Hi, we sell robot parts from a catalogue to university labs and small shops that build their own arms, and they keep asking for a complete small joint. I want a hollow-shaft strain wave joint actuator, size 14, 51:1, with motor, drive and holding brake in one body. Plan on 2,000 a year. It will list at $1,100, so it should cost us $500 or less to build. We have CNC lathes and mills, gear cutting, grinding and sheet metal. Outside we have foundries, moulders, heat treaters, platers, a board house and the usual bearing and motor suppliers.

It has to carry 2 kg at 270 mm from the axis: 5.4 N·m rated, 18 peak, 350°/s, on 24 to 48 V and 72 W. It must survive a 35 N·m shock, and 200 N sideways on the link 200 mm out from the output bearing, with no outside support. If power fails or somebody opens the 24 V stop loop, the arm stays where it is, whatever the software is doing. It must know its output angle at switch-on without homing. Keep it under 90 mm long and 1 kg. Cables to the next joint run through the middle, so leave at least 10 mm clear. It's for indoor use, and no grease may reach the cables or the outside. Labs should be able to swap the drive electronics without opening the gear.

Our links already exist. The fixed one has a 70 H7 bore and a 64 mm circle, with four M3 clearance holes at 45°, 135°, 225° and 315° and 3.5 mm deep pockets midway between them. The moving one has a 50 H7 socket and eight M3 clearance holes on a 44 mm circle, 15° either side of 0°, 90°, 180° and 270°.

# The design

## What the links ask of a 70 mm body

The links fix 70 mm outside and 50 mm at the output. Four cases size the rest:

- Torque: 5.4 N·m rated, 18 peak, 35 in a shock.
- Tilt: 200 N × 0.2 m = 40 N·m at the output bearing.
- Speed: 350°/s is 58.3 rpm, so the motor turns at 58.3 × 51 = 2,975 rpm.
- Power off: 2 kg × 9.81 × 0.27 m = 5.3 N·m to hold.

## Keeping the middle open

| Choice | Taken | Alternative, and why it loses |
|---|---|---|
| Motor | ring motor round the bore, 33.5 mm mean gap diameter, 10 mm stack | A motor beside an 11 mm passage has about 25 mm of width. With a 14 mm rotor it needs (33.5/14)² = 5.7 times the stack, 57 mm. |
| Flexspline | hat, its brim clamped on the 64 mm circle | A cup bolts inside its own barrel, near a 24 mm circle. The shock puts 35/0.012 = 2.9 kN there, against 35/0.032 = 1.1 kN at the brim. |
| Output bearing | one crossed roller row | Two ball bearings 19 mm apart would each carry 40/0.019 = 2.1 kN, and use up all the spare length. |
| Output encoder | at the rear, driven by a tube through the motor shaft | At the front it needs a second board, and wires past the greased gear. |
| Brake | friction disc | A latch stops a rotor at 2,975 rpm dead, and the gear takes the blow. |

The stack from the rear is cover, drive board, encoders, brake, motor, gear and output plate. The plate and its cable tube are one piece. The tube is 13.49 mm outside and 11 mm inside, and runs in a 14 mm shaft bore.

## Two teeth per turn

The flexspline has 100 teeth and stands still. The circular spline has 102 and is the output, so the ratio is 102/2 = 51. Module is 0.35. The oval cam lifts the teeth 0.3 mm at the balls.

The barrel wall is 0.15 mm. At 35 N·m its shear is 2 × 35,000/(π × 34.05² × 0.15) = 128 MPa. Bending at the tooth roots is harsher. I estimate an equivalent of 585 MPa at peak torque. Polished, this steel endures about 450 in the barrel's blend, and hobbed roots can't count on more, so the roots are the weak spot of the joint and fall short at peak. The rim under the teeth and its root fillets must be resized before release.

A quench would distort so thin a wall. The flexspline is therefore cut from tube bought at 40 HRC: teeth first, while the wall is thick, and the bore last. We have no hob of module 0.35, so one of 0.7 cuts the gaps in two indexed passes. That saves a special tool.

The circular spline's teeth end 1.2 mm short of the flexspline's open edge, which leaves that edge unloaded.

## Forty rollers against the tilt

The rollers are 4 × 3.8 mm on a 51.5 mm circle, with their axes crossed in turn. Under tilt, half of them carry. The worst takes 40,000/(10 × 25.75) = 155 N axially, and the side load adds 200/10 = 20 N. That makes 175 × √2 = 247 N square to its flank. Over 2.5 mm of contact that is about 191 × √(99 × 2/4) = 1.3 GPa, which a hardened raceway bears easily: even if preload doubled the load, it would see 1.9 GPa against a static limit of 4.

The rollers enter through a 6 mm hole in the outer ring, closed by a pinned plug. That ring also carries the link's pilot and screw circle, so no separate bearing housing is needed.

Four M3 screws tie the spline to the inner ring. The tilt there is 200 N × 0.19 m = 38 N·m, or at worst 38/0.044 = 0.86 kN on one screw, against about 2 kN of preload in class 8.8. The link's eight screws thread into the spline itself, so drive torque doesn't pass through the aluminium plate's own screws.

## Torque from motor to link

| | Needed at the motor, 70% gear efficiency | Motor gives |
|---|---|---|
| Rated | 5.4/(51 × 0.7) = 0.15 N·m | 0.2 N·m at 3.3 A |
| Peak | 18/(51 × 0.7) = 0.50 N·m | 0.6 N·m at 10 A |

At full speed and rated torque the output is 5.4 × 6.1 = 33 W, so the gear takes in 47 W. That leaves 25 W of the 72 for motor and board losses and seal drag.

The shaft and cam are one piece, carried by two 6803 bearings. The front one is locked by snap rings. The rear one floats on a 57 N wave spring, which holds the shaft forward against an estimated 41 N of cam thrust.

## Holding with the power off

Six springs of 7 N press the armature on the disc. Two faces, friction 0.25 and a mean radius of 17.65 mm give 2 × 0.25 × 42 × 0.01765 = 0.37 N·m, or 18.9 N·m at the output. With a greasy 0.1 it still holds 7.6.

The brake opens by 0.2 mm, set by three spacers. The stop loop itself supplies the gate driver and the brake coil. Opening it cuts the motor and closes the brake without any software.

## Two angles on one board

Motor and output each turn an absolute code ring at the rear. One reader board sits between them with a chip on each side, 0.4 mm from its ring. Picked shims set these gaps. A steel shield stands between the encoders and the brake.

## Pieces and processes

At 2,000 a year and a $500 target, die-casting tools don't pay for the cases, since every bearing seat and pilot would still be turned. The brake's flat plates are cut by laser, which needs no stamping die.

| Pieces | Material | Process, and what it asks |
|---|---|---|
| Housing, rear cover, adapter plate, carrier, output plate | 6061-T6 | turned, milled, anodised; fits masked |
| Bearing rings, plug | 100Cr6 | turned, hardened, ground; relief at the raceway root |
| Flexspline | 42CrMo4, 40 HRC | turned, hobbed, bored thin, polished |
| Circular spline | ductile iron | turned, broached; open straight through |
| Motor shaft | 42CrMo4 | turned, seats ground, cam milled from them |
| Rotor hub, brake body, code hubs | 11SMnPb30 | turned; milled where needed |
| Armature, counterplate; shield | DC01; DX51D | laser cut; armature ground to thickness |
| Friction disc | phenolic friction laminate | milled |
| Rotor sleeve; brake spacers | 6061-T6; stainless 303 | turned, faced to length |
| Brake springs; thermal pad | spring steel; silicone | coiled; die cut |
| Boards | FR4 | board house |

Stator, magnets, flexible bearing, ball bearings, rollers, seals, code rings and connectors are bought.

## Grease in, cables out

Lip seals close the output and the motor shaft. O-rings close the brim, the spline and the plate. A sealed bearing in the cam, floating on an O-ring on the tube, closes the path along the tube.

Stator and brake leads run back along the housing wall to plugs on the drive board. Four sockets face the rear through the cover. No wire inside crosses the turning joint.

## Building and servicing it

1. Fill the bearing, and fit the spline and flexspline.
2. Build the shaft, rotor and adapter plate, and close the gear from behind with two screws. Then press the flexible bearing onto the cam from the front.
3. Bond in the stator, lower the gear module in, and tighten the four standing screws.
4. Slide in carrier and brake with the brake released, turning the shaft until the disc drops over its square.
5. Fit the motor's code hub, the output plate, the reader board, the output's code hub, the drive board and the cover.

For service, the robot's cables are unplugged and drawn out of the bore. Then four cover screws, three inner plugs and four standoffs free the drive board. The gear stays shut.

## Check against the brief

| Target | Verdict |
|---|---|
| Link pilots and hole circles | met; standing screw heads are 3 mm high for 3.5 mm pockets |
| Under 90 mm long | met, 77.9 mm |
| Under 1 kg | estimated about 0.9 kg; to be weighed |
| 10 mm clear bore | met, 11 mm at the narrowest |
| 5.4 and 18 N·m | motor torque suffices; flexspline roots miss at peak, 585 MPa against 450, and must be resized, then tested for life |
| 35 N·m shock | open; nearly twice the peak at which the tooth roots already fall short. Root yield and tooth skipping to be worked out on the resized rim, then tested |
| 40 N·m tilt | rollers and screws suffice by calculation; whole path to be tested |
| 350°/s, 72 W | to be tested, above all at 24 V under load: back-EMF takes about 0.2/3.3 × 312 = 19 V, so the winding's voltage drop must be worked out first. So must the temperature, with about 72 − 33 = 39 W of heat in the body |
| Holds when unpowered | static hold met by calculation, 18.9 N·m; movement while the brake closes to be tested |
| Stop loop | to be tested |
| Angle at switch-on | absolute rings; to be tested after calibration |
| No grease outside | to be tested |
| Drive swap with gear shut | met |
| $500 | not costed; turned cases, laser-cut plates, the existing hob and the single reader board serve it |

Three trade-offs remain. The plate's O-ring enters over only a 0.15 mm chamfer, so it must be greased and inspected. The brake coil is estimated to open a gap of 0.3 mm at most, which limits disc wear to 0.1 mm; how many emergency stops that allows is still to be worked out. Gear and cam fits are paired by size, which costs sorting time.

design.py (build123d, millimetres) builds the pieces and their assembly, and ends with product, the parts list, where each made piece names the folder of its shop programs. Its other words: bodies: what moves as one, the first standing still; joins: how the copies of a body hold; joints: a tree, each at 0 in the pose drawn; after: joints that move first; stops: copies that meet at the end of a range; couples: gears, screws, belts and cables; springs: their two ends; cables: drawn only; order: each copy with the way it comes from, and how far; show: about six seconds of the product at work; bends: pressed aside as the other moves; part_of: the larger machine; yearly: how many are made in a year; spec: the ratings, loads, sizes and flows of such a product; turn: leaves its place by turning; drives: what moves each axis; tools: tool points with their payload. Part 1 of 2:

FILE: design.py
"""Hollow-shaft robot joint: size 14 strain wave gear of 51:1, frameless motor, holding brake, two encoders and a servo drive."""
import math

from build123d import *


# A section is the outline of a turned piece: corners (diameter, z), with a chamfer (diameter, z, size) or a fillet (diameter, z, radius, ROUND).
ROUND = "round"
LEAD, BREAK = 0.3, 0.15  # lead-in chamfer; broken edge
SLIP, BOND, PRESS = 0.03, 0.05, 0.03  # on the shaft's diameter: play of a slip fit, play for adhesive, interference
GEAR_FIT, CASE_FIT = 0.005, 0.01  # play of the gear's pilots and of the case's, paired by size: they centre the cam in the circular spline within 0.015
PITCH = {2: 0.4, 2.5: 0.45, 3: 0.5}
CLEAR = {2: 2.2, 2.5: 2.7, 3: 3.4}
DOWEL_D, DOWEL_CLEAR = 2, 2.1

# The stack, from the rear face up
BODY_D, FLANGE_D = 70, 50  # both are h7 pilots for the robot's links
COVER_H, HOUSING_H, ADAPTER_T, BRIM_T, OUTER_H, INNER_PROUD, SPLINE_H, PLATE_T = 10.5, 37.5, 3.2, 2.4, 14.1, 1, 6, 3.2
Z_ADAPTER = COVER_H + HOUSING_H
Z_BRIM = Z_ADAPTER + ADAPTER_T
Z_OUTER = Z_BRIM + BRIM_T
Z_FIXED_FACE = Z_OUTER + OUTER_H
Z_SPLINE = Z_FIXED_FACE + INNER_PROUD
Z_PLATE = Z_SPLINE + SPLINE_H
Z_OUTPUT_FACE = Z_PLATE + PLATE_T

# Fixed face: 8 x M3 on PCD 64, four of them open for the link
FIXED_PCD = 64
STANDING_ANGLES, MOUNT_ANGLES = [0, 90, 180, 270], [45, 135, 225, 315]
NOTCH_ANGLES, NOTCH_W, NOTCH_DEPTH = [247.5, 67.5], 6.2, 2  # pockets of the screws that close the gear
FILL_ANGLE = 112.5  # the bearing's filling plug and the dowel that clocks the stack
HOUSING_THREAD, CLOSING_THREAD = 7, 5.5
STACK_DOWEL_L, STACK_DOWEL_SUNK = 18, 2.5

# Output face: 8 x M3 on PCD 44, in pairs about four sunk screws
OUTPUT_PCD, PAIR_ANGLE = 44, 15
SUNK_ANGLES, SLOT_ANGLES = [0, 90, 180, 270], [45, 135, 225, 315]
LINK_ANGLES = [a + side * PAIR_ANGLE for a in SUNK_ANGLES for side in (-1, 1)]
POCKET_W, POCKET_DEPTH, POCKET_BLEND = 6.4, 2, 0.8
SLOT_W, SLOT_DEPTH = 6, 3.2
MOUTH_D, PASSAGE_D = 17.5, 11
OUTPUT_DOWEL_ANGLE, OUTPUT_DOWEL_L, OUTPUT_DOWEL_SUNK = 30, 10, 2.5

# Strain wave gear: stub involute teeth, the flexspline fixed and the circular spline as output
MODULE, PRESSURE_ANGLE, FLEX_TEETH, SPLINE_TEETH = 0.35, 25, 100, 102
RATIO = SPLINE_TEETH / (SPLINE_TEETH - FLEX_TEETH)
DEFLECTION = 0.3  # at the balls; the barrel cones, so that the teeth rise by one module at its open end
HOB_MODULE, HOB_SHIFT = 2 * MODULE, 0.9  # with no hob of this module to hand, one of twice the module cuts the gaps in two passes, with wide roots
FLEX_SHIFT = 2 * HOB_SHIFT - math.pi / 4 / math.tan(math.radians(PRESSURE_ANGLE))
SPLINE_SHIFT = FLEX_SHIFT - 0.01
FLEX_ROOT_D, FLEX_TIP_D = MODULE * FLEX_TEETH + 2 * HOB_MODULE * (HOB_SHIFT - 1.25), 35.8
SPLINE_TIP_D, SPLINE_ROOT_D = 35.75, 36.65
TIP_RELIEF, TIP_RELIEF_D = 0.05, 35.9  # off each flank at the circular spline's tips, running out on this diameter: it leads the loaded teeth into mesh
CAM_D, WAVE_D, WAVE_W, WAVE_RING, WAVE_BALL, WAVE_BALLS = 25, 33.9, 6.1, 0.8, 3.175, 23
WAVE_TRACK, CAGE_T = (CAM_D + WAVE_D) / 2, 1.2
CAM_PRESS = 0.01  # the thin rings take up their fits: paired by size, the bearing is this tight on the cam and line to line in the flexspline
FACE_W, BARREL_BORE, BARREL_WALL, DIAPHRAGM_T, DIAPHRAGM_BLEND = 6, WAVE_D, 0.15, 0.15, 0.8  # 290 MPa in the blend as it flexes; polished, it endures 450
BRIM_BORE, BRIM_PILOT_H = 51, 1.2
SPLINE_SPIGOT_H, SPLINE_RECESS_D, SPLINE_RECESS_H, PLATE_SPIGOT_H = 2.6, 37, 3.2, 1.5  # the recess ends the ring's teeth short of the flexspline's open edge, and so unloads it
Z_WAVE_TOP = Z_PLATE - 2
Z_WAVE = Z_WAVE_TOP - WAVE_W

# Crossed roller bearing: a full row of rollers without play, picked by gauge for 0.004 of preload
ROLLER_PCD, ROLLER_D, ROLLER_L, ROLLERS, RING_GAP = 51.5, 4, 3.8, 40, 1
OUTER_BORE, INNER_RACE_D = ROLLER_PCD + RING_GAP, ROLLER_PCD - RING_GAP
INNER_D, INNER_BORE, INNER_H, INNER_RACE_H, INNER_THREAD = 49, 38.5, 13.2, 6.4, 6
RACE_HALF = ROLLER_D / math.sqrt(2)
RELIEF_W, RELIEF_DEPTH = 1.1, 3
FILL_D, PLUG_SUNK = 6, 0.2
Z_INNER, Z_RACE = Z_SPLINE - INNER_H, Z_OUTER + 5.2

# Seals (bore, outside, width) and O-rings (bore, cord); but for the output seal's face
OUTPUT_SEAL, SHAFT_SEAL = (INNER_D, 58, 5), (22, 28, 4)
SHAFT_CONE, OUTPUT_CONE = 2.5, 1  # length and step in diameter of the lips' lead-ins: the shaft's to ISO 6194; the output's ends at the threads, and a fitting sleeve continues it
BRIM_ORING, BEARING_ORING, BRIM_GROOVE_W, BRIM_GROOVE_H = (54, 1), (56, 1), 1.5, 0.8
PLATE_ORING, PLATE_GROOVE_W, PLATE_GROOVE_D = (36, 0.6), 0.8, 36.05
SPLINE_ORING, SPLINE_GLAND_H, SPLINE_GLAND_D = (38.3, 0.6), 0.9, 39.4
GLAND_CONE_H, GLAND_CONE_ANGLE, GLAND_CONE_BLEND = 0.6, 20, 0.5  # the gland's lead-in, with rounded edges, to ISO 3601-2
GLAND_MOUTH_D, GLAND_DEPTH = SPLINE_GLAND_D + 2 * GLAND_CONE_H * math.tan(math.radians(GLAND_CONE_ANGLE)), GLAND_CONE_H + SPLINE_GLAND_H
SPLINE_COLLAR_D = SPLINE_GLAND_D - 0.1  # the collar pushes the greased O-ring past the lead-in and keeps it there
TUBE_ORING, TUBE_GROOVE_D, TUBE_FLOAT = (14, 0.6), 14.05, 0.1  # the bearing in the cam floats on it, and so doesn't fight the shaft's own two

# Motor
STATOR_D, STATOR_BORE, STACK_H, SLOTS, TOOTH_W, SHOE_T, YOKE_T, SLOT_MOUTH = 57, 34, 10, 18, 3.2, 1, 2.5, 1.6
COIL_T, END_TURNS, LEDGE_D, LEDGE_T, THERMISTOR_H = 1.45, 2.3, 55, 1.3, 1
POLES, MAGNET_T, MAGNET_ARC, ROTOR_D = 16, 2, 19, 29
STATOR_SEAT_D, Z_STACK = STATOR_D + 0.1, 33.8  # the adhesive takes up the housing's growth when warm

# Motor shaft and its bearings (bore, outside, width)
MOTOR_BEARING, TUBE_BEARING = (17, 26, 5), (15, 21, 4)
SHAFT_D, SEAT_D, BEARING_W = MOTOR_BEARING
SHAFT_BORE, SHAFT_HOLLOW_D, SHAFT_END_D, CAM_COLLAR_D, ABUT_D, SEAT_LIP_D = 14, 16, 16, 26.5, 19.6, 22.5
SNAP_T, SNAP_W, SNAP_GROOVE_W, SNAP_SUNK = 1.2, 1.75, 1.25, 0.4
KEY_W, KEY_L, KEY_SUNK, KEYWAY_R = 2, 8, 0.8, 9.8
SQUARE_AF, SQUARE_D, SQUARE_H, SQUARE_TURN = 26.4, 28.4, 4.5, 45  # wider than the rear bearing, which the brake passes over
SQUARE_NOSE_D, SQUARE_NOSE_H, ROTOR_RELIEF, ROTOR_BORE, ROTOR_BOSS_H = 25.6, 1.3, 0.3, 25, 9
CAM_SEAT_D = TUBE_BEARING[1] - 0.01  # M6: it grips the outer ring of a 6702
TUBE_D, TUBE_FLAT, TUBE_FLAT_L = 13.5, 0.3, 3
Z_SHAFT, Z_REAR_BEARING = 17, 21
Z_ROTOR, Z_CAM_BEARING = Z_REAR_BEARING + BEARING_W, Z_WAVE_TOP - TUBE_BEARING[2]
Z_KEY = Z_ROTOR + ROTOR_BOSS_H / 2

# Adapter plate, housing and rear carrier inside
ADAPTER_HUB_D, ADAPTER_SPIGOT_H, ADAPTER_LIP_T = 31, 1.2, 1
RECESS_D, RECESS_W, RECESS_H = 40, 8, 2.2  # it lightens the plate and leaves a web of 3.4
REAR_BORE, REAR_SPIGOT_D, REAR_SPIGOT_H, CHAMBER_D, BOSS_D, BOSS_BLEND = 66, 68, 1.5, 65, 7, 4.5
CARRIER_PCD, CARRIER_ANGLES, CARRIER_T, CARRIER_THREAD, CARRIER_D = 60, [60, 180, 300], 2, 5, 65.6
DRIVE_PCD, DRIVE_ANGLES, DRIVE_POST_D, DRIVE_THREAD = 55, [45, 135, 225, 315], 5.4, 5.5
GUIDE_ANGLES, GUIDE_POST_D, GUIDE_L, GUIDE_SUNK = [108, 252], 4.4, 10, 5  # two pins lead the drive board onto the stacking connector
READER_PCD, READER_ANGLES, READER_POST_D = 45, [72, 180, 288], 4.4
Z_BRAKE = 20.5
Z_CARRIER = Z_BRAKE - CARRIER_T
PRELOAD_BORE, PRELOAD_D, PRELOAD_T, PRELOAD_H = 22.6, 25.6, 0.5, 1.5  # the spring keeps the shaft forward against the cam's thrust at peak torque

# Spring-applied brake: 6 x 7 N on two faces holds 0.37 N m at the motor with a friction factor of 0.25
BRAKE_D, BRAKE_BORE, BRAKE_H, BRAKE_PCD = 50, 29, 5.5, 45
COIL_BORE, COIL_D, COIL_DEPTH = 32.4, 40, 4
COIL_LEAD_HOLE, COIL_LEAD_ANGLE, COIL_LEAD_H = 2.5, 105, 3
BRAKE_GAP, ARMATURE_T, COUNTERPLATE_T, BRAKE_PLATE_BORE, DISC_T, DISC_D, DISC_PLAY, DISC_CORNER = 0.2, 1.3, 2, 30, 1, 40.6, 0.1, 7.5
TIE_ANGLES, BRAKE_MOUNT_ANGLES, SPRING_ANGLES = [30, 150, 270], [90, 210, 330], [0, 60, 120, 180, 240, 300]
SPACER_D, SPACER_H, GUIDE_PLAY, TIE_HEAD_HOLE = 3.8, BRAKE_GAP + ARMATURE_T + DISC_T, 0.25, 4.2
SPRING_D, SPRING_WIRE, SPRING_COILS, SPRING_FREE, SPRING_POCKET_D, SPRING_POCKET_H = 2.5, 0.4, 6, 5.7, 2.7, 4
Z_ARMATURE = Z_BRAKE + BRAKE_H + BRAKE_GAP
Z_DISC = Z_ARMATURE + ARMATURE_T
Z_SPRING = Z_BRAKE + BRAKE_H - SPRING_POCKET_H
Z_COIL = Z_BRAKE + BRAKE_H - COIL_DEPTH

# Encoders
SHIELD_D, SHIELD_BORE, SHIELD_T, EAR_W, EAR_BLEND = 39, 21, 0.5, 6.4, 1.5
CODE_D, CODE_BORE, CODE_T, CODE_FLANGE_T, CODE_PILOT_H = 30, 16, 1, 1, 0.9  # the master track lies on d 26.1, the nonius track on d 18.9
CODE_LIP_BORE, CODE_LIP_T = 14.4, 0.6  # behind the shaft's end, the motor's hub steps in to carry the ring's pilot
CHIP_H, CODE_AIR, SHIM_T = 0.9, 0.4, 0.5  # each hub stops on a shim, picked in steps of 0.05 from depths gauged from the rear
CODE_GAP = CHIP_H + CODE_AIR
MOTOR_SHIM, OUTPUT_SHIM = (SHAFT_END_D + 0.1, 20), (PASSAGE_D, TUBE_D - 0.1)
CODE_NECK_D, CODE_NECK_H, CODE_ABUT_D, SET_SCREW_ANGLES, SET_SCREW_L = 20, 3.4, 16.6, [180, 90], 3
READER_D, READER_BORE, READER_T, READER_TAB_W, READER_TAB_R = 31, 14.4, 1, 8, 24
Z_READER, Z_TUBE_END, Z_TAIL_BEARING, Z_TAIL = 12.6, 6.4, 1.2, 0.5
Z_MOTOR_CODE = Z_READER + READER_T + CODE_GAP + CODE_T
Z_OUTPUT_CODE = Z_READER - CODE_GAP - CODE_T
SET_SCREW_Z = -CODE_FLANGE_T - CODE_NECK_H / 2

# Drive board and the inside of the rear cover
DRIVE_D, DRIVE_BORE, DRIVE_T = 62, 21.6, 1.6
FLOOR_T, FLOOR_BORE, STANDOFF_H, STANDOFF_AF, STANDOFF_STUD, STANDOFF_THREAD, SINK_D = 2, 16, 5, 4.5, 6, 4, 5.6
TAIL_BOSS_D, TAIL_LIP_T = 23.4, 0.8
RIM_H = COVER_H - 0.15  # the cover seats on the standoffs; the seam takes up the board's tolerance
Z_DRIVE = FLOOR_T + STANDOFF_H
Z_DRIVE_TOP = Z_DRIVE + DRIVE_T
FET_X, FET_PITCH, FET_SIZE, FET_H = 20, 4.2, 3.3, 1
FET_YS = [(k - 2.5) * FET_PITCH for k in range(6)]
PAD_W, PAD_L, PAD_T, PAD_SQUEEZE, PAD_CORNER = 4, 25, 1.5, 0.3, 1.5
PAD_PLAY, PAD_SUNK, RIB_MARGIN = 0.2, 0.4, 1
Z_PAD = Z_DRIVE - FET_H - PAD_T + PAD_SQUEEZE
WINDOW_MARGIN, WINDOW_CORNER = 0.8, 1.6

# Connectors: (pitch, length beyond the end pins, width, height, pin)
POWER_SERIES, PH_SERIES = (3.5, 5, 5.2, 6.5, 1.4), (2, 3.9, 4.5, 6, 0.5)  # their plugs pass through the bore
MOTOR_SERIES, BRAKE_SERIES, SENSOR_SERIES = (5, 5.2, 4.4, 2.6, 1.4), (2, 3.9, 4.5, 2.6, 0.5), (1.5, 3, 3.5, 2.6, 0.5)  # low ones, whose leads leave at the side
SOCKET_WALL, SOCKET_FLOOR, PLUG_GRIP, PIN_PLAY, PIN_TAIL = 0.5, 0.8, 2, 0.25, 2.4
MOTOR_PLUG_R, BRAKE_PLUG_R, THERMISTOR_PLUG_R, BRAKE_ANGLE, THERMISTOR_ANGLE = 25.5, 26.5, 27.4, 120, 240
LEAD_R, LEAD_WALL_R, BRAKE_LEAD_BEND = 26, 31.7, 3  # the leads leave the stator, and run back along the housing's wall
LEAD_GATE_R, LEAD_NOTCH_R, LEAD_GATES, GATE_CORNER = 24, 30.2, [(0, 17), (BRAKE_ANGLE, 6), (THERMISTOR_ANGLE, 6)], 2.5
STACKER_R, STACKER_ANGLE, STACKER_W, STACKER_L, STACKER_HEADER_H = 19.5, 215, 3.2, 5.4, 1.5


def polar(pcd, angles):
    return [(pcd / 2 * math.cos(math.radians(a)), pcd / 2 * math.sin(math.radians(a))) for a in angles]


# Each socket: series, poles, centre, direction of its row of pins. All face the rear: the first four through the cover, the others under it
REAR_SOCKETS = {"power": (POWER_SERIES, 2, (0, 25.5), 0), "bus in": (PH_SERIES, 4, (-25, 7), 90),
                "bus out": (PH_SERIES, 4, (-25, -7), 90), "service": (PH_SERIES, 5, (0, -26.5), 0)}
INNER_SOCKETS = {"motor": (MOTOR_SERIES, 3, (MOTOR_PLUG_R, 0), 90),
                 "brake": (BRAKE_SERIES, 2, *polar(2 * BRAKE_PLUG_R, [BRAKE_ANGLE]), BRAKE_ANGLE + 90),
                 "thermistor": (SENSOR_SERIES, 2, *polar(2 * THERMISTOR_PLUG_R, [THERMISTOR_ANGLE]), THERMISTOR_ANGLE + 90)}

UP, DOWN = (Align.CENTER, Align.CENTER, Align.MIN), (Align.CENTER, Align.CENTER, Align.MAX)
FLIP = Rot(180, 0, 0)


# ---------------------------------------------------------------- shared features

def around(pcd, angles, z=0):
    """Places on a pitch circle, each with its x pointing outward."""
    return [Rot(0, 0, a) * Pos(pcd / 2, 0, z) for a in angles]


def from_behind(places):
    return [place * FLIP for place in places]


def pin_spots(series, poles, centre, direction):
    steps = [polar(2 * series[0] * (k - (poles - 1) / 2), [direction])[0] for k in range(poles)]
    return [(centre[0] + x, centre[1] + y) for x, y in steps]


def socket_size(series, poles):
    return series[0] * (poles - 1) + series[1], series[2], series[3]


def socket_place(socket):
    return Pos(*socket[2]) * Rot(0, 0, socket[3])


def on_drive_board(socket):
    return Pos(0, 0, Z_DRIVE) * socket_place(socket) * FLIP


def contour(section):
    """A section with its chamfers and fillets worked out: (radius, z, centre of the arc that ends there or None)."""
    points, out = [Vector(d / 2, z) for d, z, *_ in section], []
    for k, (point, (_, _, *edge)) in enumerate(zip(points, section)):
        back, ahead = (points[k - 1] - point).normalized(), (points[(k + 1) % len(points)] - point).normalized()
        if not edge:
            out.append((point.X, point.Y, None))
            continue
        half = math.acos(back.dot(ahead)) / 2
        leg = edge[0] / math.tan(half) if ROUND in edge else edge[0]
        start, end, centre = point + back * leg, point + ahead * leg, point + (back + ahead).normalized() * edge[0] / math.sin(half)
        out += [(start.X, start.Y, None), (end.X, end.Y, (centre.X, centre.Y) if ROUND in edge else None)]
    return out


def half_section(section):
    """The sketch that is revolved about z."""
    points = contour(section)
    with BuildSketch(Plane.XZ) as sketch:
        with BuildLine():
            for (*start, _), (*end, centre) in zip(points[-1:] + points, points):
                a, b = Vector(*start), Vector(*end)
                if centre:
                    c = Vector(*centre)
                    ThreePointArc(a, c + ((a + b) / 2 - c).normalized() * (a - c).length, b)
                elif (b - a).length > 1e-6:
                    Line(a, b)
        make_face()
    return sketch.sketch


def ring_section(bore, d, h, edge=None):
    edges = (edge,) if edge else ()
    return [(bore, 0, *edges), (d, 0, *edges), (d, h, *edges), (bore, h, *edges)]


def race(d, z, side):
    """The V raceway in a face of diameter d, with the grinding relief at its root, from below; side is 1 in the outer ring."""
    flank = RACE_HALF - abs(d - ROLLER_PCD) / 2
    edge, root = ROLLER_PCD + side * (2 * RACE_HALF - RELIEF_W), ROLLER_PCD + side * 2 * RELIEF_DEPTH
    return [(d, z - flank), (edge, z - RELIEF_W / 2), (root, z - RELIEF_W / 2), (root, z + RELIEF_W / 2), (edge, z + RELIEF_W / 2), (d, z + flank)]


def tooth_outline(teeth, shift, inner_d, outer_d, relieved=False):
    """Corners round a wheel of involute teeth; for the circular spline, round its gaps, which the tip relief widens at their mouths."""
    pressure = math.radians(PRESSURE_ANGLE)

    def half_width(d):
        there = math.acos(MODULE * teeth * math.cos(pressure) / d)
        return math.degrees((math.pi / 2 + 2 * shift * math.tan(pressure)) / teeth + math.tan(pressure) - pressure - math.tan(there) + there)

    def relief(d):
        return math.degrees(2 * TIP_RELIEF / d) * (TIP_RELIEF_D - d) / (TIP_RELIEF_D - SPLINE_TIP_D) if relieved and d < TIP_RELIEF_D else 0

    flank = [inner_d, TIP_RELIEF_D, outer_d] if relieved else [inner_d, outer_d]  # flanks are chords of the involute
    tooth = [(d, -1) for d in flank] + [(d, 1) for d in reversed(flank)]
    return [polar(d, [360 * k / teeth + side * (half_width(d) + relief(d))])[0] for k in range(teeth) for d, side in tooth]


def tap_drill(size):
    return round(size - PITCH[size], 2)


def drill_depth(size, thread):
    return thread + 3 * PITCH[size]


def blind(d, depth):
    Cylinder(d / 2, depth, align=DOWN, mode=Mode.SUBTRACT)


def tapped(size, thread):
    blind(size, thread)
    blind(tap_drill(size), drill_depth(size, thread))


def tapped_through(size):
    Hole(size / 2)


def notched_disc(d, pcd, angles, width, blend=0):
    """A disc with round-ended notches that run from a pitch circle out through its rim."""
    with BuildSketch() as sketch:
        Circle(d / 2)
        with Locations(*around(d, angles)):
            SlotCenterToCenter(d - pcd, width, mode=Mode.SUBTRACT)
        if blend:
            fillet([v for v in sketch.vertices() if abs(math.hypot(v.X, v.Y) - d / 2) < 1e-3
                    and min(math.dist((v.X, v.Y), spot) for spot in polar(d, angles)) < width], blend)
    return sketch.sketch


def rim_pockets(d, pcd, angles, width, blend=0):
    with BuildSketch() as sketch:
        Circle(d / 2)
        add(notched_disc(d, pcd, angles, width, blend), mode=Mode.SUBTRACT)
    return sketch.sketch


def brim_groove(oring):
    return half_section(ring_section(sum(oring) - BRIM_GROOVE_W, sum(oring) + BRIM_GROOVE_W, BRIM_GROOVE_H))


def corners_at(sketch, d):
    """The corners in which other edges meet the circle of diameter d."""
    return [v for v in sketch.vertices() if abs(math.hypot(v.X, v.Y) - d / 2) < 1e-3 and abs(v.Y) > 1e-3]


def eared_disc(d, angles):
    """A disc with an ear for each screw on the brake's pitch circle."""
    with BuildSketch() as sketch:
        Circle(d / 2)
        with Locations(*around(BRAKE_PCD - EAR_W, angles)):
            SlotCenterToCenter(EAR_W, EAR_W)
        fillet(corners_at(sketch, d), EAR_BLEND)
    return sketch.sketch


# ---------------------------------------------------------------- housings

RIB_TOP = Z_PAD + PAD_SUNK
COVER_SECTION = [(FLOOR_BORE, 0, LEAD), (BODY_D, 0, 0.5, ROUND), (BODY_D, RIM_H, 0.1), (REAR_SPIGOT_D, RIM_H, LEAD),
                 (REAR_SPIGOT_D, COVER_H - REAR_SPIGOT_H - 0.3), (REAR_BORE, COVER_H - REAR_SPIGOT_H - 0.3), (REAR_BORE, RIB_TOP),
                 (TUBE_BEARING[1], RIB_TOP, LEAD), (TUBE_BEARING[1], TAIL_LIP_T), (FLOOR_BORE, TAIL_LIP_T)]  # a 6702 floats in it, H6


def pad_outline(margin=0):
    with BuildSketch() as sketch:
        RectangleRounded(PAD_W + 2 * margin, PAD_L + 2 * margin, PAD_CORNER + margin)
    return sketch.sketch


def cover_floor():
    """The floor round the tail bearing's boss and the rib that takes the transistors' heat."""
    with BuildSketch() as sketch:
        Circle(CHAMBER_D / 2)
        Circle(TAIL_BOSS_D / 2, mode=Mode.SUBTRACT)
        with Locations((FET_X, 0)):
            add(pad_outline(RIB_MARGIN), mode=Mode.SUBTRACT)
    return sketch.sketch


def cover_windows():
    with BuildSketch() as sketch:
        for socket in REAR_SOCKETS.values():
            length, width, _ = socket_size(*socket[:2])
            with Locations(socket_place(socket)):
                RectangleRounded(length + 2 * WINDOW_MARGIN, width + 2 * WINDOW_MARGIN, WINDOW_CORNER)
    return sketch.sketch


def make_rear_cover():
    with BuildPart() as cover:
        revolve(half_section(COVER_SECTION), Axis.Z)
        extrude(Pos(0, 0, FLOOR_T) * cover_floor(), RIB_TOP - FLOOR_T, mode=Mode.SUBTRACT)
        extrude(Pos(FET_X, 0, Z_PAD) * pad_outline(PAD_PLAY), PAD_SUNK, mode=Mode.SUBTRACT)
        extrude(cover_windows(), FLOOR_T, mode=Mode.SUBTRACT)
        with Locations(*from_behind(around(DRIVE_PCD, DRIVE_ANGLES))):
            CounterSinkHole(CLEAR[2.5] / 2, SINK_D / 2, FLOOR_T, 90)
    return cover.part


CARRIER_SEAT, STATOR_SEAT = Z_BRAKE - COVER_H, Z_STACK - COVER_H
CHAMBER_TOP = STATOR_SEAT - LEDGE_T
HOUSING_DOWEL_DEPTH = STACK_DOWEL_SUNK + 0.5
HOUSING_SECTION = [(REAR_BORE, -REAR_SPIGOT_H, LEAD), (REAR_SPIGOT_D - CASE_FIT, -REAR_SPIGOT_H, LEAD), (REAR_SPIGOT_D - CASE_FIT, 0), (BODY_D, 0, 0.1),
                   (BODY_D, HOUSING_H, LEAD), (STATOR_SEAT_D, HOUSING_H, LEAD), (STATOR_SEAT_D, STATOR_SEAT), (LEDGE_D, STATOR_SEAT),
                   (LEDGE_D, CARRIER_SEAT), (CARRIER_D, CARRIER_SEAT), (CARRIER_D, CARRIER_SEAT - CARRIER_T), (REAR_BORE, CARRIER_SEAT - CARRIER_T - 1)]


def brake_chamber():
    """The room for the brake and the leads, between the bosses that the carrier is screwed to."""
    with BuildSketch() as sketch:
        Circle(CHAMBER_D / 2)
        with Locations(*around(CARRIER_PCD, CARRIER_ANGLES)):
            Circle(BOSS_D / 2, mode=Mode.SUBTRACT)
        fillet(corners_at(sketch, CHAMBER_D), BOSS_BLEND)
    return sketch.sketch


def make_motor_housing():
    with BuildPart() as housing:
        revolve(half_section(HOUSING_SECTION), Axis.Z)
        extrude(Pos(0, 0, CARRIER_SEAT) * brake_chamber(), CHAMBER_TOP - CARRIER_SEAT, mode=Mode.SUBTRACT)
        with Locations(*around(FIXED_PCD, STANDING_ANGLES + MOUNT_ANGLES, HOUSING_H)):
            tapped(3, HOUSING_THREAD)
        with Locations(*around(FIXED_PCD, [FILL_ANGLE], HOUSING_H)):
            blind(DOWEL_CLEAR, HOUSING_DOWEL_DEPTH)
        with Locations(*from_behind(around(CARRIER_PCD, CARRIER_ANGLES, CARRIER_SEAT))):
            tapped(2.5, CARRIER_THREAD)
    return housing.part


SEAL_SEAT = BEARING_W + ADAPTER_LIP_T
ADAPTER_FOOT, ADAPTER_TOP = -SNAP_GROOVE_W - 1.25, SEAL_SEAT + SHAFT_SEAL[2] + 0.5
ADAPTER_GROOVE = [(SEAT_D, 0), (SEAT_D + 2 * SNAP_SUNK, 0), (SEAT_D + 2 * SNAP_SUNK, -SNAP_GROOVE_W), (SEAT_D, -SNAP_GROOVE_W)]
ADAPTER_SECTION = [(SEAT_D, ADAPTER_FOOT, LEAD), (ADAPTER_HUB_D, ADAPTER_FOOT, LEAD), (ADAPTER_HUB_D, -ADAPTER_SPIGOT_H),
                   (STATOR_SEAT_D - CASE_FIT, -ADAPTER_SPIGOT_H, LEAD), (STATOR_SEAT_D - CASE_FIT, 0), (BODY_D, 0, BREAK), (BODY_D, ADAPTER_T, BREAK),
                   (BRIM_BORE - GEAR_FIT, ADAPTER_T), (BRIM_BORE - GEAR_FIT, ADAPTER_T + ADAPTER_SPIGOT_H, LEAD),
                   (ADAPTER_HUB_D, ADAPTER_T + ADAPTER_SPIGOT_H, 1, ROUND), (ADAPTER_HUB_D, ADAPTER_TOP, 0.5),
                   (SHAFT_SEAL[1], ADAPTER_TOP, 0.5), (SHAFT_SEAL[1], SEAL_SEAT), (SEAT_LIP_D, SEAL_SEAT), (SEAT_LIP_D, BEARING_W),
                   (SEAT_D, BEARING_W), *ADAPTER_GROOVE]  # seat of a 6803, H7; groove for a snap ring SB 26


def make_adapter_plate():
    with BuildPart() as adapter:
        revolve(half_section(ADAPTER_SECTION), Axis.Z)
        extrude(rim_pockets(BODY_D, FIXED_PCD, NOTCH_ANGLES, NOTCH_W), NOTCH_DEPTH, mode=Mode.SUBTRACT)
        revolve(Pos(0, 0, -ADAPTER_SPIGOT_H) * half_section(ring_section(RECESS_D - RECESS_W, RECESS_D + RECESS_W, RECESS_H)), Axis.Z, mode=Mode.SUBTRACT)
        revolve(Pos(0, 0, ADAPTER_T - BRIM_GROOVE_H) * brim_groove(BRIM_ORING), Axis.Z, mode=Mode.SUBTRACT)
        with Locations(*around(FIXED_PCD, STANDING_ANGLES + MOUNT_ANGLES + NOTCH_ANGLES)):
            Hole(CLEAR[3] / 2)
        with Locations(*around(FIXED_PCD, [FILL_ANGLE])):
            Hole(DOWEL_CLEAR / 2)
    return adapter.part


CARRIER_TOP, PRELOAD_SEAT = CARRIER_T + BRAKE_H - 0.2, Z_REAR_BEARING - PRELOAD_H - Z_CARRIER
DRIVE_POST_H, READER_POST_H = Z_CARRIER - Z_DRIVE_TOP, Z_CARRIER - Z_READER - READER_T
CARRIER_SECTION = [(SEAT_LIP_D, 0), (CARRIER_D - CASE_FIT, 0), (CARRIER_D - CASE_FIT, CARRIER_T, LEAD), (BRAKE_BORE - SLIP, CARRIER_T),
                   (BRAKE_BORE - SLIP, CARRIER_TOP, LEAD), (SEAT_D, CARRIER_TOP, LEAD), (SEAT_D, PRELOAD_SEAT), (SEAT_LIP_D, PRELOAD_SEAT)]  # a 6803 floats in it, H7


def lead_gates(floor_r):
    """Gaps in a rim, which pass over the leads as they lie along the housing's wall."""
    with BuildSketch() as sketch:
        for angle, width in LEAD_GATES:
            with Locations(*around(2 * floor_r, [angle])):
                RectangleRounded(BODY_D / 2 + GATE_CORNER - LEAD_GATE_R, width, GATE_CORNER, align=(Align.MIN, Align.CENTER))
    return sketch.sketch


def make_rear_carrier():
    with BuildPart() as carrier:
        revolve(half_section(CARRIER_SECTION), Axis.Z)
        with Locations(*around(DRIVE_PCD, DRIVE_ANGLES, -DRIVE_POST_H)):
            Cylinder(DRIVE_POST_D / 2, DRIVE_POST_H, align=UP)
            with Locations(FLIP):
                tapped(2.5, DRIVE_THREAD)
        with Locations(*around(READER_PCD, READER_ANGLES, -READER_POST_H)):
            Cylinder(READER_POST_D / 2, READER_POST_H, align=UP)
            tapped_through(2)
        with Locations(*around(DRIVE_PCD, GUIDE_ANGLES, -DRIVE_POST_H)):
            Cylinder(GUIDE_POST_D / 2, DRIVE_POST_H, align=UP)
            with Locations(FLIP):
                blind(DOWEL_D, GUIDE_SUNK + 1)
        extrude(lead_gates(LEAD_GATE_R), CARRIER_T, mode=Mode.SUBTRACT)
        with Locations(*around(BRAKE_PCD, TIE_ANGLES)):
            Hole(TIE_HEAD_HOLE / 2)  # the heads of the brake's tie screws clock it
        with Locations(*around(BRAKE_PCD, BRAKE_MOUNT_ANGLES)):
            Hole(CLEAR[2] / 2)
        with Locations(*around(CARRIER_PCD, CARRIER_ANGLES)):
            Hole(CLEAR[2.5] / 2)
    return carrier.part


# ---------------------------------------------------------------- crossed roller bearing

OUTER_RACE, INNER_RACE = race(OUTER_BORE, Z_RACE - Z_OUTER, 1), race(INNER_RACE_D, Z_RACE - Z_INNER, -1)
OUTER_DOWEL_DEPTH = Z_ADAPTER - STACK_DOWEL_SUNK + STACK_DOWEL_L - Z_OUTER
INNER_DOWEL_DEPTH = OUTPUT_DOWEL_SUNK + 0.3
OUTER_SECTION = [(OUTER_BORE, 0, BREAK), (BODY_D, 0, BREAK), (BODY_D, OUTER_H, BREAK), (OUTPUT_SEAL[1], OUTER_H, LEAD),
                 (OUTPUT_SEAL[1], OUTER_H - OUTPUT_SEAL[2], 0.5, ROUND), (OUTER_BORE, OUTER_H - OUTPUT_SEAL[2]), *OUTER_RACE[::-1]]
INNER_SECTION = [(INNER_BORE, 0, 0.5), (INNER_RACE_D, 0, LEAD), *INNER_RACE, (INNER_RACE_D, INNER_RACE_H), (INNER_D, INNER_RACE_H + 0.5),
                 (INNER_D, INNER_H - OUTPUT_CONE), (INNER_D - OUTPUT_CONE, INNER_H), (GLAND_MOUTH_D, INNER_H, BREAK, ROUND),
                 (SPLINE_GLAND_D, INNER_H - GLAND_CONE_H, GLAND_CONE_BLEND, ROUND), (SPLINE_GLAND_D, INNER_H - GLAND_DEPTH), (INNER_BORE, INNER_H - GLAND_DEPTH)]


def make_outer_ring():
    with BuildPart() as ring:
        revolve(half_section(OUTER_SECTION), Axis.Z)
        revolve(brim_groove(BEARING_ORING), Axis.Z, mode=Mode.SUBTRACT)
        with Locations(*around(FIXED_PCD, STANDING_ANGLES + MOUNT_ANGLES)):
            Hole(CLEAR[3] / 2)
        with Locations(*from_behind(around(FIXED_PCD, NOTCH_ANGLES))):
            tapped(3, CLOSING_THREAD)
        with Locations(around(BODY_D, [FILL_ANGLE], Z_RACE - Z_OUTER)[0] * Rot(0, 90, 0)):
            blind(FILL_D, (BODY_D - INNER_D) / 2)
        with Locations(*from_behind(around(FIXED_PCD, [FILL_ANGLE]))):
            blind(DOWEL_D, OUTER_DOWEL_DEPTH + 1)
    return ring.part


def make_filling_plug():
    """Along x, with the bearing's centre as origin. It is pinned in its ring when the raceway is ground, so that the raceway runs across its end without a step."""
    with BuildPart() as plug:
        with BuildSketch(Plane.YZ.offset(OUTER_BORE / 2)):
            Circle((FILL_D - GEAR_FIT) / 2)
        extrude(amount=(BODY_D - OUTER_BORE) / 2 - PLUG_SUNK)
        chamfer(plug.faces().sort_by(Axis.X)[-1].edges(), BREAK)
        revolve(Rot(0, 0, 180) * half_section(race(OUTER_BORE, 0, 1)), Axis.Z, mode=Mode.SUBTRACT)
        with Locations((FIXED_PCD / 2, 0, 0)):
            Hole(DOWEL_D / 2)
    return plug.part


def make_inner_ring():
    with BuildPart() as ring:
        revolve(half_section(INNER_SECTION), Axis.Z)
        with Locations(*around(OUTPUT_PCD, SLOT_ANGLES, INNER_H)):
            tapped(3, INNER_THREAD)
        with Locations(*around(OUTPUT_PCD, [OUTPUT_DOWEL_ANGLE], INNER_H)):
            blind(DOWEL_CLEAR, INNER_DOWEL_DEPTH)
    return ring.part


def make_roller():
    with BuildPart() as roller:
        Cylinder(ROLLER_D / 2, ROLLER_L)
        chamfer(roller.edges().filter_by(GeomType.CIRCLE), 0.2)
    return roller.part


# ---------------------------------------------------------------- strain wave gear

FLEX_H, DIAPHRAGM_TOP, BARREL_D = Z_WAVE_TOP - Z_BRIM, BRIM_T + BRIM_PILOT_H, BARREL_BORE + 2 * BARREL_WALL
TOOTH_RAMP = 1.5
FLEX_SECTION = [(BRIM_BORE, 0, BREAK), (BODY_D, 0, BREAK), (BODY_D, BRIM_T, LEAD), (OUTER_BORE - GEAR_FIT, BRIM_T), (OUTER_BORE - GEAR_FIT, DIAPHRAGM_TOP, LEAD),
                (BARREL_D, DIAPHRAGM_TOP, DIAPHRAGM_BLEND, ROUND), (BARREL_D, FLEX_H - FACE_W - TOOTH_RAMP), (FLEX_TIP_D, FLEX_H - FACE_W),
                (FLEX_TIP_D, FLEX_H, LEAD), (BARREL_BORE, FLEX_H, BREAK), (BARREL_BORE, DIAPHRAGM_TOP - DIAPHRAGM_T, DIAPHRAGM_BLEND + BARREL_WALL, ROUND),
                (BRIM_BORE, DIAPHRAGM_TOP - DIAPHRAGM_T, DIAPHRAGM_BLEND, ROUND)]


def make_flexspline():
    """Drawn relaxed and round, as it is cut. The wave bearing springs it out by DEFLECTION, which meshes its teeth at both ends of the cam's long axis."""
    with BuildPart() as flexspline:
        revolve(half_section(FLEX_SECTION), Axis.Z)
        with Locations(*around(FIXED_PCD, STANDING_ANGLES + MOUNT_ANGLES + NOTCH_ANGLES)):
            Hole(CLEAR[3] / 2)
        with Locations(*around(FIXED_PCD, [FILL_ANGLE])):
            Hole(DOWEL_CLEAR / 2)
        with BuildSketch(Plane.XY.offset(FLEX_H)):
            Circle(INNER_BORE / 2)
            Polygon(*tooth_outline(FLEX_TEETH, FLEX_SHIFT, FLEX_ROOT_D, FLEX_TIP_D + 0.1), align=None, mode=Mode.SUBTRACT)
        extrude(amount=-FACE_W - TOOTH_RAMP, mode=Mode.SUBTRACT)
    return flexspline.part


SPLINE_SECTION = [(SPLINE_TIP_D, -SPLINE_SPIGOT_H, LEAD), (INNER_BORE - GEAR_FIT, -SPLINE_SPIGOT_H, LEAD), (INNER_BORE - GEAR_FIT, -GLAND_CONE_H),
                  (SPLINE_COLLAR_D, -GLAND_CONE_H, 0.1, ROUND), (SPLINE_COLLAR_D, 0), (FLANGE_D, 0, BREAK),
                  (FLANGE_D, SPLINE_H, BREAK), (SPLINE_RECESS_D, SPLINE_H, BREAK), (SPLINE_RECESS_D, SPLINE_H - SPLINE_RECESS_H),
                  (SPLINE_TIP_D, SPLINE_H - SPLINE_RECESS_H)]


def spline_gaps():
    return tooth_outline(SPLINE_TEETH, SPLINE_SHIFT, SPLINE_TIP_D - 0.1, SPLINE_ROOT_D, relieved=True)


def make_circular_spline():
    with BuildPart() as spline:
        revolve(half_section(SPLINE_SECTION), Axis.Z)
        extrude(Pos(0, 0, SPLINE_H - SLOT_DEPTH) * rim_pockets(FLANGE_D, OUTPUT_PCD, SLOT_ANGLES, SLOT_W), SLOT_DEPTH, mode=Mode.SUBTRACT)
        with Locations(*around(OUTPUT_PCD, SLOT_ANGLES)):
            Hole(CLEAR[3] / 2)
        with Locations(*around(OUTPUT_PCD, SUNK_ANGLES + LINK_ANGLES)):
            tapped_through(3)
        with Locations(*around(OUTPUT_PCD, [OUTPUT_DOWEL_ANGLE])):
            Hole(DOWEL_D / 2)
        with BuildSketch():
            Polygon(*spline_gaps(), align=None)
        extrude(amount=SPLINE_H, both=True, mode=Mode.SUBTRACT)
    return spline.part


TUBE_FOOT, TUBE_SEAT_D = Z_TUBE_END - Z_PLATE, TUBE_BEARING[0] - TUBE_FLOAT
TUBE_SEAT_END, TUBE_GROOVE_FOOT = Z_CAM_BEARING - 1 - Z_PLATE, Z_CAM_BEARING + (TUBE_BEARING[2] - PLATE_GROOVE_W) / 2 - Z_PLATE
PLATE_DOWEL_DEPTH = OUTPUT_DOWEL_L - OUTPUT_DOWEL_SUNK - SPLINE_H + 0.3
PLATE_GROOVE = [(SPLINE_RECESS_D - GEAR_FIT, -PLATE_GROOVE_W), (PLATE_GROOVE_D, -PLATE_GROOVE_W), (PLATE_GROOVE_D, 0)]
TUBE_GROOVE = [(TUBE_SEAT_D, TUBE_GROOVE_FOOT), (TUBE_GROOVE_D, TUBE_GROOVE_FOOT),
               (TUBE_GROOVE_D, TUBE_GROOVE_FOOT + PLATE_GROOVE_W), (TUBE_SEAT_D, TUBE_GROOVE_FOOT + PLATE_GROOVE_W)]
PLATE_SECTION = [(PASSAGE_D, TUBE_FOOT, BREAK), (TUBE_D - CASE_FIT, TUBE_FOOT, LEAD), (TUBE_D - CASE_FIT, TUBE_SEAT_END - 1.5), (TUBE_SEAT_D, TUBE_SEAT_END),
                 *TUBE_GROOVE, (TUBE_SEAT_D, -PLATE_SPIGOT_H, 0.4, ROUND), (SPLINE_RECESS_D - GEAR_FIT, -PLATE_SPIGOT_H, LEAD),
                 *PLATE_GROOVE, (FLANGE_D, 0, BREAK), (FLANGE_D, PLATE_T, BREAK), (PASSAGE_D, PLATE_T, (MOUTH_D - PASSAGE_D) / 2, ROUND)]


def tube_flat():
    """What is milled off the tube's end for the first set screw, which clocks the output's code ring."""
    with BuildSketch() as sketch:
        with Locations(*around(TUBE_D - 2 * TUBE_FLAT, SET_SCREW_ANGLES[:1])):
            Rectangle(1, TUBE_D, align=(Align.MIN, Align.CENTER))
    return sketch.sketch


def make_output_plate():
    """One piece with the cable tube, which runs back through the motor shaft to the output encoder."""
    with BuildPart() as plate:
        revolve(half_section(PLATE_SECTION), Axis.Z)
        extrude(Pos(0, 0, TUBE_FOOT) * tube_flat(), TUBE_FLAT_L, mode=Mode.SUBTRACT)
        extrude(Pos(0, 0, PLATE_T - POCKET_DEPTH) * rim_pockets(FLANGE_D, OUTPUT_PCD, SUNK_ANGLES, POCKET_W, POCKET_BLEND), POCKET_DEPTH, mode=Mode.SUBTRACT)
        with Locations(*around(OUTPUT_PCD, SUNK_ANGLES + LINK_ANGLES)):
            Hole(CLEAR[3] / 2)
        with Locations(*from_behind(around(OUTPUT_PCD, [OUTPUT_DOWEL_ANGLE]))):
            blind(DOWEL_CLEAR, PLATE_DOWEL_DEPTH)
    return plate.part


def oval(d, mode=Mode.ADD):
    return Ellipse(d / 2 + DEFLECTION, d / 2 - DEFLECTION, mode=mode)


def make_wave_bearing_inner():
    """Inner ring, balls and cage of the flexible bearing, oval as they sit on the cam."""
    with BuildPart() as bearing:
        with BuildSketch():
            oval(CAM_D + 2 * WAVE_RING)
            oval(CAM_D, Mode.SUBTRACT)
        extrude(amount=WAVE_W)
        with BuildSketch(Plane.XY.offset(WAVE_RING)):
            oval(WAVE_TRACK + CAGE_T)
            oval(WAVE_TRACK - CAGE_T, Mode.SUBTRACT)
        extrude(amount=WAVE_BALL / 2)
        turns = [360 * k / WAVE_BALLS for k in range(WAVE_BALLS)]
        with Locations(*[Pos(x * (WAVE_TRACK / 2 + DEFLECTION), y * (WAVE_TRACK / 2 - DEFLECTION), WAVE_W / 2) * Rot(0, 0, turn)
                         for turn, (x, y) in zip(turns, polar(2, turns))]):
            Sphere(WAVE_BALL / 2)
    return bearing.part


def make_wave_bearing_outer():
    """It stays with the flexspline and is drawn relaxed like it: the balls on the long axis press both out by DEFLECTION."""
    with BuildPart() as ring:
        revolve(half_section(ring_section(WAVE_D - 2 * WAVE_RING, WAVE_D, WAVE_W, 0.2)), Axis.Z)
        with Locations((0, 0, WAVE_W / 2)):
            Torus(WAVE_TRACK / 2, WAVE_BALL / 2, mode=Mode.SUBTRACT)
    return ring.part


# ---------------------------------------------------------------- motor

SHAFT_H, CAM_FOOT, SHAFT_SHOULDER, SHAFT_STEP = (z - Z_SHAFT for z in (Z_WAVE_TOP, Z_WAVE, Z_ADAPTER + BEARING_W, Z_REAR_BEARING + 0.2))
SHAFT_GROOVE_TOP, CAM_SEAT, COLLAR_FOOT = SHAFT_SHOULDER - BEARING_W, Z_CAM_BEARING - Z_SHAFT, CAM_FOOT - 1
LAND_START, LAND_END = SHAFT_SHOULDER + SHAFT_CONE, COLLAR_FOOT - 1
SHAFT_GROOVE = [(SHAFT_D, SHAFT_GROOVE_TOP - SNAP_GROOVE_W), (SHAFT_D - 2 * SNAP_SUNK, SHAFT_GROOVE_TOP - SNAP_GROOVE_W),
                (SHAFT_D - 2 * SNAP_SUNK, SHAFT_GROOVE_TOP), (SHAFT_D, SHAFT_GROOVE_TOP)]
SHAFT_SECTION = [(SHAFT_BORE, 0, BREAK), (SHAFT_END_D + PRESS, 0, LEAD), (SHAFT_END_D + PRESS, SHAFT_STEP), (SHAFT_D, SHAFT_STEP + 0.6),
                 *SHAFT_GROOVE, (SHAFT_D, SHAFT_SHOULDER),  # seats of two 6803, k5; groove for a snap ring SW 17
                 (SHAFT_SEAL[0] - SHAFT_CONE, SHAFT_SHOULDER), (SHAFT_SEAL[0], LAND_START), (SHAFT_SEAL[0], LAND_END),
                 (CAM_COLLAR_D, COLLAR_FOOT), (CAM_COLLAR_D, SHAFT_H),
                 (CAM_SEAT_D, SHAFT_H, LEAD), (CAM_SEAT_D, CAM_SEAT), (ABUT_D, CAM_SEAT),
                 (ABUT_D, CAM_SEAT - 1, 0.5, ROUND), (SHAFT_HOLLOW_D, CAM_SEAT - 1, LEAD), (SHAFT_HOLLOW_D, LAND_START), (SHAFT_BORE, LAND_START - 1)]


def key_seat():
    with BuildSketch() as sketch:
        SlotOverall(KEY_L, KEY_W, rotation=90)
    return sketch.sketch


def make_motor_shaft():
    with BuildPart() as shaft:
        revolve(half_section(SHAFT_SECTION), Axis.Z)
        with BuildSketch(Plane.XY.offset(CAM_FOOT)):  # the cam is finish-milled from the ground seats and matched to its gear by size, not ground
            Circle(CAM_COLLAR_D)
            oval(CAM_D + CAM_PRESS, Mode.SUBTRACT)
        extrude(amount=WAVE_W, mode=Mode.SUBTRACT)
        chamfer(shaft.edges().filter_by(GeomType.ELLIPSE).group_by(Axis.Z)[-1], LEAD)
        extrude(Plane.YZ.offset(SHAFT_D / 2 - KEY_SUNK) * Pos(0, Z_KEY - Z_SHAFT) * key_seat(), KEY_W, mode=Mode.SUBTRACT)  # for a key DIN 6885 A 2 x 2 x 8, sunk less in the thin wall
    return shaft.part


def make_key():
    with BuildPart() as key:
        extrude(Plane.YZ * key_seat(), KEY_W)
    return key.part

MAGNET_SEAT = Z_STACK - Z_ROTOR
ROTOR_H = MAGNET_SEAT + STACK_H
ROTOR_SECTION = [(SHAFT_D + BOND, 0, LEAD), (ABUT_D, 0), (ABUT_D, ROTOR_RELIEF), (SQUARE_NOSE_D, ROTOR_RELIEF), (SQUARE_D, ROTOR_RELIEF + SQUARE_NOSE_H),
                 (SQUARE_D, MAGNET_SEAT - 1), (ROTOR_D + MAGNET_T, MAGNET_SEAT - 1), (ROTOR_D + MAGNET_T, MAGNET_SEAT), (ROTOR_D, MAGNET_SEAT), (ROTOR_D, ROTOR_H, LEAD),
                 (ROTOR_BORE, ROTOR_H, LEAD), (ROTOR_BORE, ROTOR_BOSS_H), (SHAFT_D + BOND, ROTOR_BOSS_H, LEAD)]
SLEEVE_SECTION = ring_section(SHAFT_D + 0.1, ABUT_D, Z_ADAPTER - SNAP_T - Z_ROTOR - ROTOR_BOSS_H, BREAK)


def rotor_square():
    with BuildSketch() as sketch:
        Rectangle(SQUARE_AF, SQUARE_AF, rotation=SQUARE_TURN)
    return sketch.sketch


def make_rotor_hub():
    """A bell that is the magnets' back iron; the brake disc slides on its square, whose conical nose is narrower than the flats and leads the disc on."""
    with BuildPart() as hub:
        revolve(half_section(ROTOR_SECTION), Axis.Z)
        with BuildSketch():
            Circle(SQUARE_D)
            add(rotor_square(), mode=Mode.SUBTRACT)
        extrude(amount=SQUARE_H, mode=Mode.SUBTRACT)
        Box(KEYWAY_R, KEY_W, ROTOR_H, align=(Align.MIN, Align.CENTER, Align.MIN), mode=Mode.SUBTRACT)
    return hub.part


def make_rotor_sleeve():
    with BuildPart() as sleeve:
        revolve(half_section(SLEEVE_SECTION), Axis.Z)
    return sleeve.part


def make_magnet():
    with BuildPart() as magnet:
        revolve(half_section(ring_section(ROTOR_D + BOND, ROTOR_D + 2 * MAGNET_T, STACK_H, 0.2)), Axis.Z, MAGNET_ARC)
    return magnet.part


def make_stator_core():
    with BuildPart() as core:
        revolve(half_section(ring_section(STATOR_BORE, STATOR_D, STACK_H, 0.2)), Axis.Z)
        with BuildSketch():
            Circle(STATOR_D / 2 - YOKE_T)
            Circle(STATOR_BORE / 2 + SHOE_T, mode=Mode.SUBTRACT)
            with PolarLocations(STATOR_D / 2, SLOTS):
                Rectangle(STATOR_D - STATOR_BORE, TOOTH_W, mode=Mode.SUBTRACT)
            with PolarLocations(STATOR_BORE / 2, SLOTS, 180 / SLOTS):
                Rectangle(3 * SHOE_T, SLOT_MOUTH)
        extrude(amount=STACK_H, mode=Mode.SUBTRACT)
    return core.part


def make_stator_winding():
    """A coil on each tooth, and the ring behind them in which they are joined in star."""
    first, last = STATOR_BORE / 2 + SHOE_T + 0.3, STATOR_D / 2 - YOKE_T - 0.4
    with BuildPart() as winding:
        with BuildSketch(*[Plane(place * Plane.YZ.location) for place in around(2 * first, range(0, 360, 360 // SLOTS), STACK_H / 2)]):
            RectangleRounded(TOOTH_W + 2 * COIL_T, STACK_H + 2 * END_TURNS - 1, 2)
            Rectangle(TOOTH_W, STACK_H, mode=Mode.SUBTRACT)
        extrude(amount=last - first)
        revolve(Pos(0, 0, -END_TURNS) * half_section(ring_section(2 * last - 3, LEDGE_D - 0.6, 1.2)), Axis.Z)
    return winding.part


def make_thermistor():
    with BuildPart() as bead:
        Box(1.4, 3, THERMISTOR_H, align=DOWN)
        fillet(bead.edges().filter_by(Axis.Z), 0.5)
    return bead.part


# ---------------------------------------------------------------- brake

BRAKE_SECTION = ring_section(BRAKE_BORE, BRAKE_D, BRAKE_H, LEAD)
SPACER_SECTION = ring_section(CLEAR[2], SPACER_D, SPACER_H)


def make_brake_body():
    with BuildPart() as body:
        revolve(half_section(BRAKE_SECTION), Axis.Z)
        revolve(Pos(0, 0, BRAKE_H - COIL_DEPTH) * half_section(ring_section(COIL_BORE, COIL_D, COIL_DEPTH)), Axis.Z, mode=Mode.SUBTRACT)
        with Locations(*around(BRAKE_PCD, SPRING_ANGLES, BRAKE_H)):
            blind(SPRING_POCKET_D, SPRING_POCKET_H)
        with Locations(*around(BRAKE_PCD, TIE_ANGLES)):
            Hole(CLEAR[2] / 2)
        with Locations(*around(BRAKE_PCD, BRAKE_MOUNT_ANGLES)):
            tapped_through(2)
        with Locations(around(BRAKE_D, [COIL_LEAD_ANGLE], COIL_LEAD_H)[0] * Rot(0, 90, 0)):
            blind(COIL_LEAD_HOLE, (BRAKE_D - COIL_D) / 2 + 1)  # the coil's potting fills it round the leads
    return body.part


def make_brake_coil():
    with BuildPart() as coil:
        revolve(half_section(ring_section(COIL_BORE + 0.3, COIL_D - 0.3, COIL_DEPTH - 0.3, LEAD)), Axis.Z)
    return coil.part


def make_armature():
    with BuildPart() as armature:
        extrude(notched_disc(BRAKE_D, BRAKE_PCD, TIE_ANGLES, SPACER_D + GUIDE_PLAY, 0.5), ARMATURE_T)
        Hole(BRAKE_PLATE_BORE / 2)
    return armature.part


def make_counterplate():
    with BuildPart() as plate:
        extrude(eared_disc(DISC_D + 1, TIE_ANGLES), COUNTERPLATE_T)
        Hole(BRAKE_PLATE_BORE / 2)
        with Locations(*around(BRAKE_PCD, TIE_ANGLES)):
            tapped_through(2)
    return plate.part


def make_friction_disc():
    """Off the rotor, the three spacers keep it within about 0.6 of the centre."""
    with BuildPart() as disc:
        with BuildSketch():
            Circle(DISC_D / 2)
            RectangleRounded(SQUARE_AF + DISC_PLAY, SQUARE_AF + DISC_PLAY, DISC_CORNER, SQUARE_TURN, mode=Mode.SUBTRACT)
        extrude(amount=DISC_T)
    return disc.part


def make_brake_spacer():
    with BuildPart() as spacer:
        revolve(half_section(SPACER_SECTION), Axis.Z)
    return spacer.part


def make_brake_spring():
    with BuildPart() as spring:
        Cylinder(SPRING_D / 2, SPRING_POCKET_H + BRAKE_GAP, align=UP)
        Hole(SPRING_D / 2 - SPRING_WIRE)
    return spring.part


# ---------------------------------------------------------------- encoders and drive

MOTOR_HUB_H = Z_REAR_BEARING - SHIM_T - Z_MOTOR_CODE
MOTOR_HUB_SECTION = [(CODE_LIP_BORE, -CODE_PILOT_H, BREAK), (CODE_BORE - BOND, -CODE_PILOT_H, LEAD), (CODE_BORE - BOND, 0), (CODE_D, 0), (CODE_D, CODE_FLANGE_T, BREAK),
                     (ABUT_D, CODE_FLANGE_T), (ABUT_D, MOTOR_HUB_H, BREAK), (SHAFT_END_D, MOTOR_HUB_H, LEAD), (SHAFT_END_D, CODE_LIP_T), (CODE_LIP_BORE, CODE_LIP_T)]
HUB_TAIL, HUB_SHOULDER, HUB_FLOOR = (z - Z_OUTPUT_CODE for z in (Z_TAIL, Z_TAIL_BEARING + TUBE_BEARING[2], Z_TUBE_END - SHIM_T))
OUTPUT_HUB_SECTION = [(PASSAGE_D, HUB_TAIL, 1, ROUND), (TUBE_BEARING[0], HUB_TAIL, LEAD), (TUBE_BEARING[0], HUB_SHOULDER), (CODE_ABUT_D, HUB_SHOULDER),  # seat of a 6702, k5
                      (CODE_ABUT_D, -CODE_FLANGE_T - CODE_NECK_H), (CODE_NECK_D, -CODE_FLANGE_T - CODE_NECK_H, LEAD), (CODE_NECK_D, -CODE_FLANGE_T),
                      (CODE_D, -CODE_FLANGE_T, BREAK), (CODE_D, 0), (CODE_BORE - BOND, 0), (CODE_BORE - BOND, CODE_PILOT_H, LEAD),
                      (TUBE_D, CODE_PILOT_H, LEAD), (TUBE_D, HUB_FLOOR), (PASSAGE_D, HUB_FLOOR, BREAK)]


def make_shield():
    with BuildPart() as shield:
        extrude(eared_disc(SHIELD_D, BRAKE_MOUNT_ANGLES), SHIELD_T)
        Hole(SHIELD_BORE / 2)
        with Locations(*around(BRAKE_PCD, BRAKE_MOUNT_ANGLES)):
            Hole(CLEAR[2] / 2)
    return shield.part


def make_motor_code_hub():
    """To free the brake, a puller hooks behind its flange and its cone bears in the mouth of the shaft's bore."""
    with BuildPart() as hub:
        revolve(half_section(MOTOR_HUB_SECTION), Axis.Z)
    return hub.part


def make_output_code_hub():
    """A cap that stops on the tube's end. It runs in the tail bearing beside its code ring, which takes the side load of the robot's cables."""
    with BuildPart() as hub:
        revolve(half_section(OUTPUT_HUB_SECTION), Axis.Z)
        with Locations(*[place * Rot(0, 90, 0) for place in around(CODE_NECK_D, SET_SCREW_ANGLES, SET_SCREW_Z)]):
            blind(2, CODE_NECK_D / 4)  # M2, tapped into the bore
    return hub.part


def make_code_ring():
    with BuildPart() as ring:
        revolve(half_section(ring_section(CODE_BORE, CODE_D, CODE_T, BREAK)), Axis.Z)
    return ring.part


def make_shim(bore, d):
    with BuildPart() as shim:
        revolve(half_section(ring_section(bore, d, SHIM_T)), Axis.Z)
    return shim.part


def make_reader_board():
    with BuildPart() as board:
        with BuildSketch() as sketch:
            Circle(READER_D / 2)
            with Locations(*around(READER_D, READER_ANGLES)):
                SlotCenterToCenter(READER_PCD - READER_D, EAR_W)
            with Locations(*around(2 * READER_TAB_R, [STACKER_ANGLE])):
                RectangleRounded(READER_D / 2, READER_TAB_W, EAR_BLEND, align=(Align.MAX, Align.CENTER))
            fillet(corners_at(sketch, READER_D), 1)
        extrude(amount=READER_T)
        Hole(READER_BORE / 2)
        with Locations(*around(READER_PCD, READER_ANGLES)):
            Hole(CLEAR[2] / 2)
    return board.part
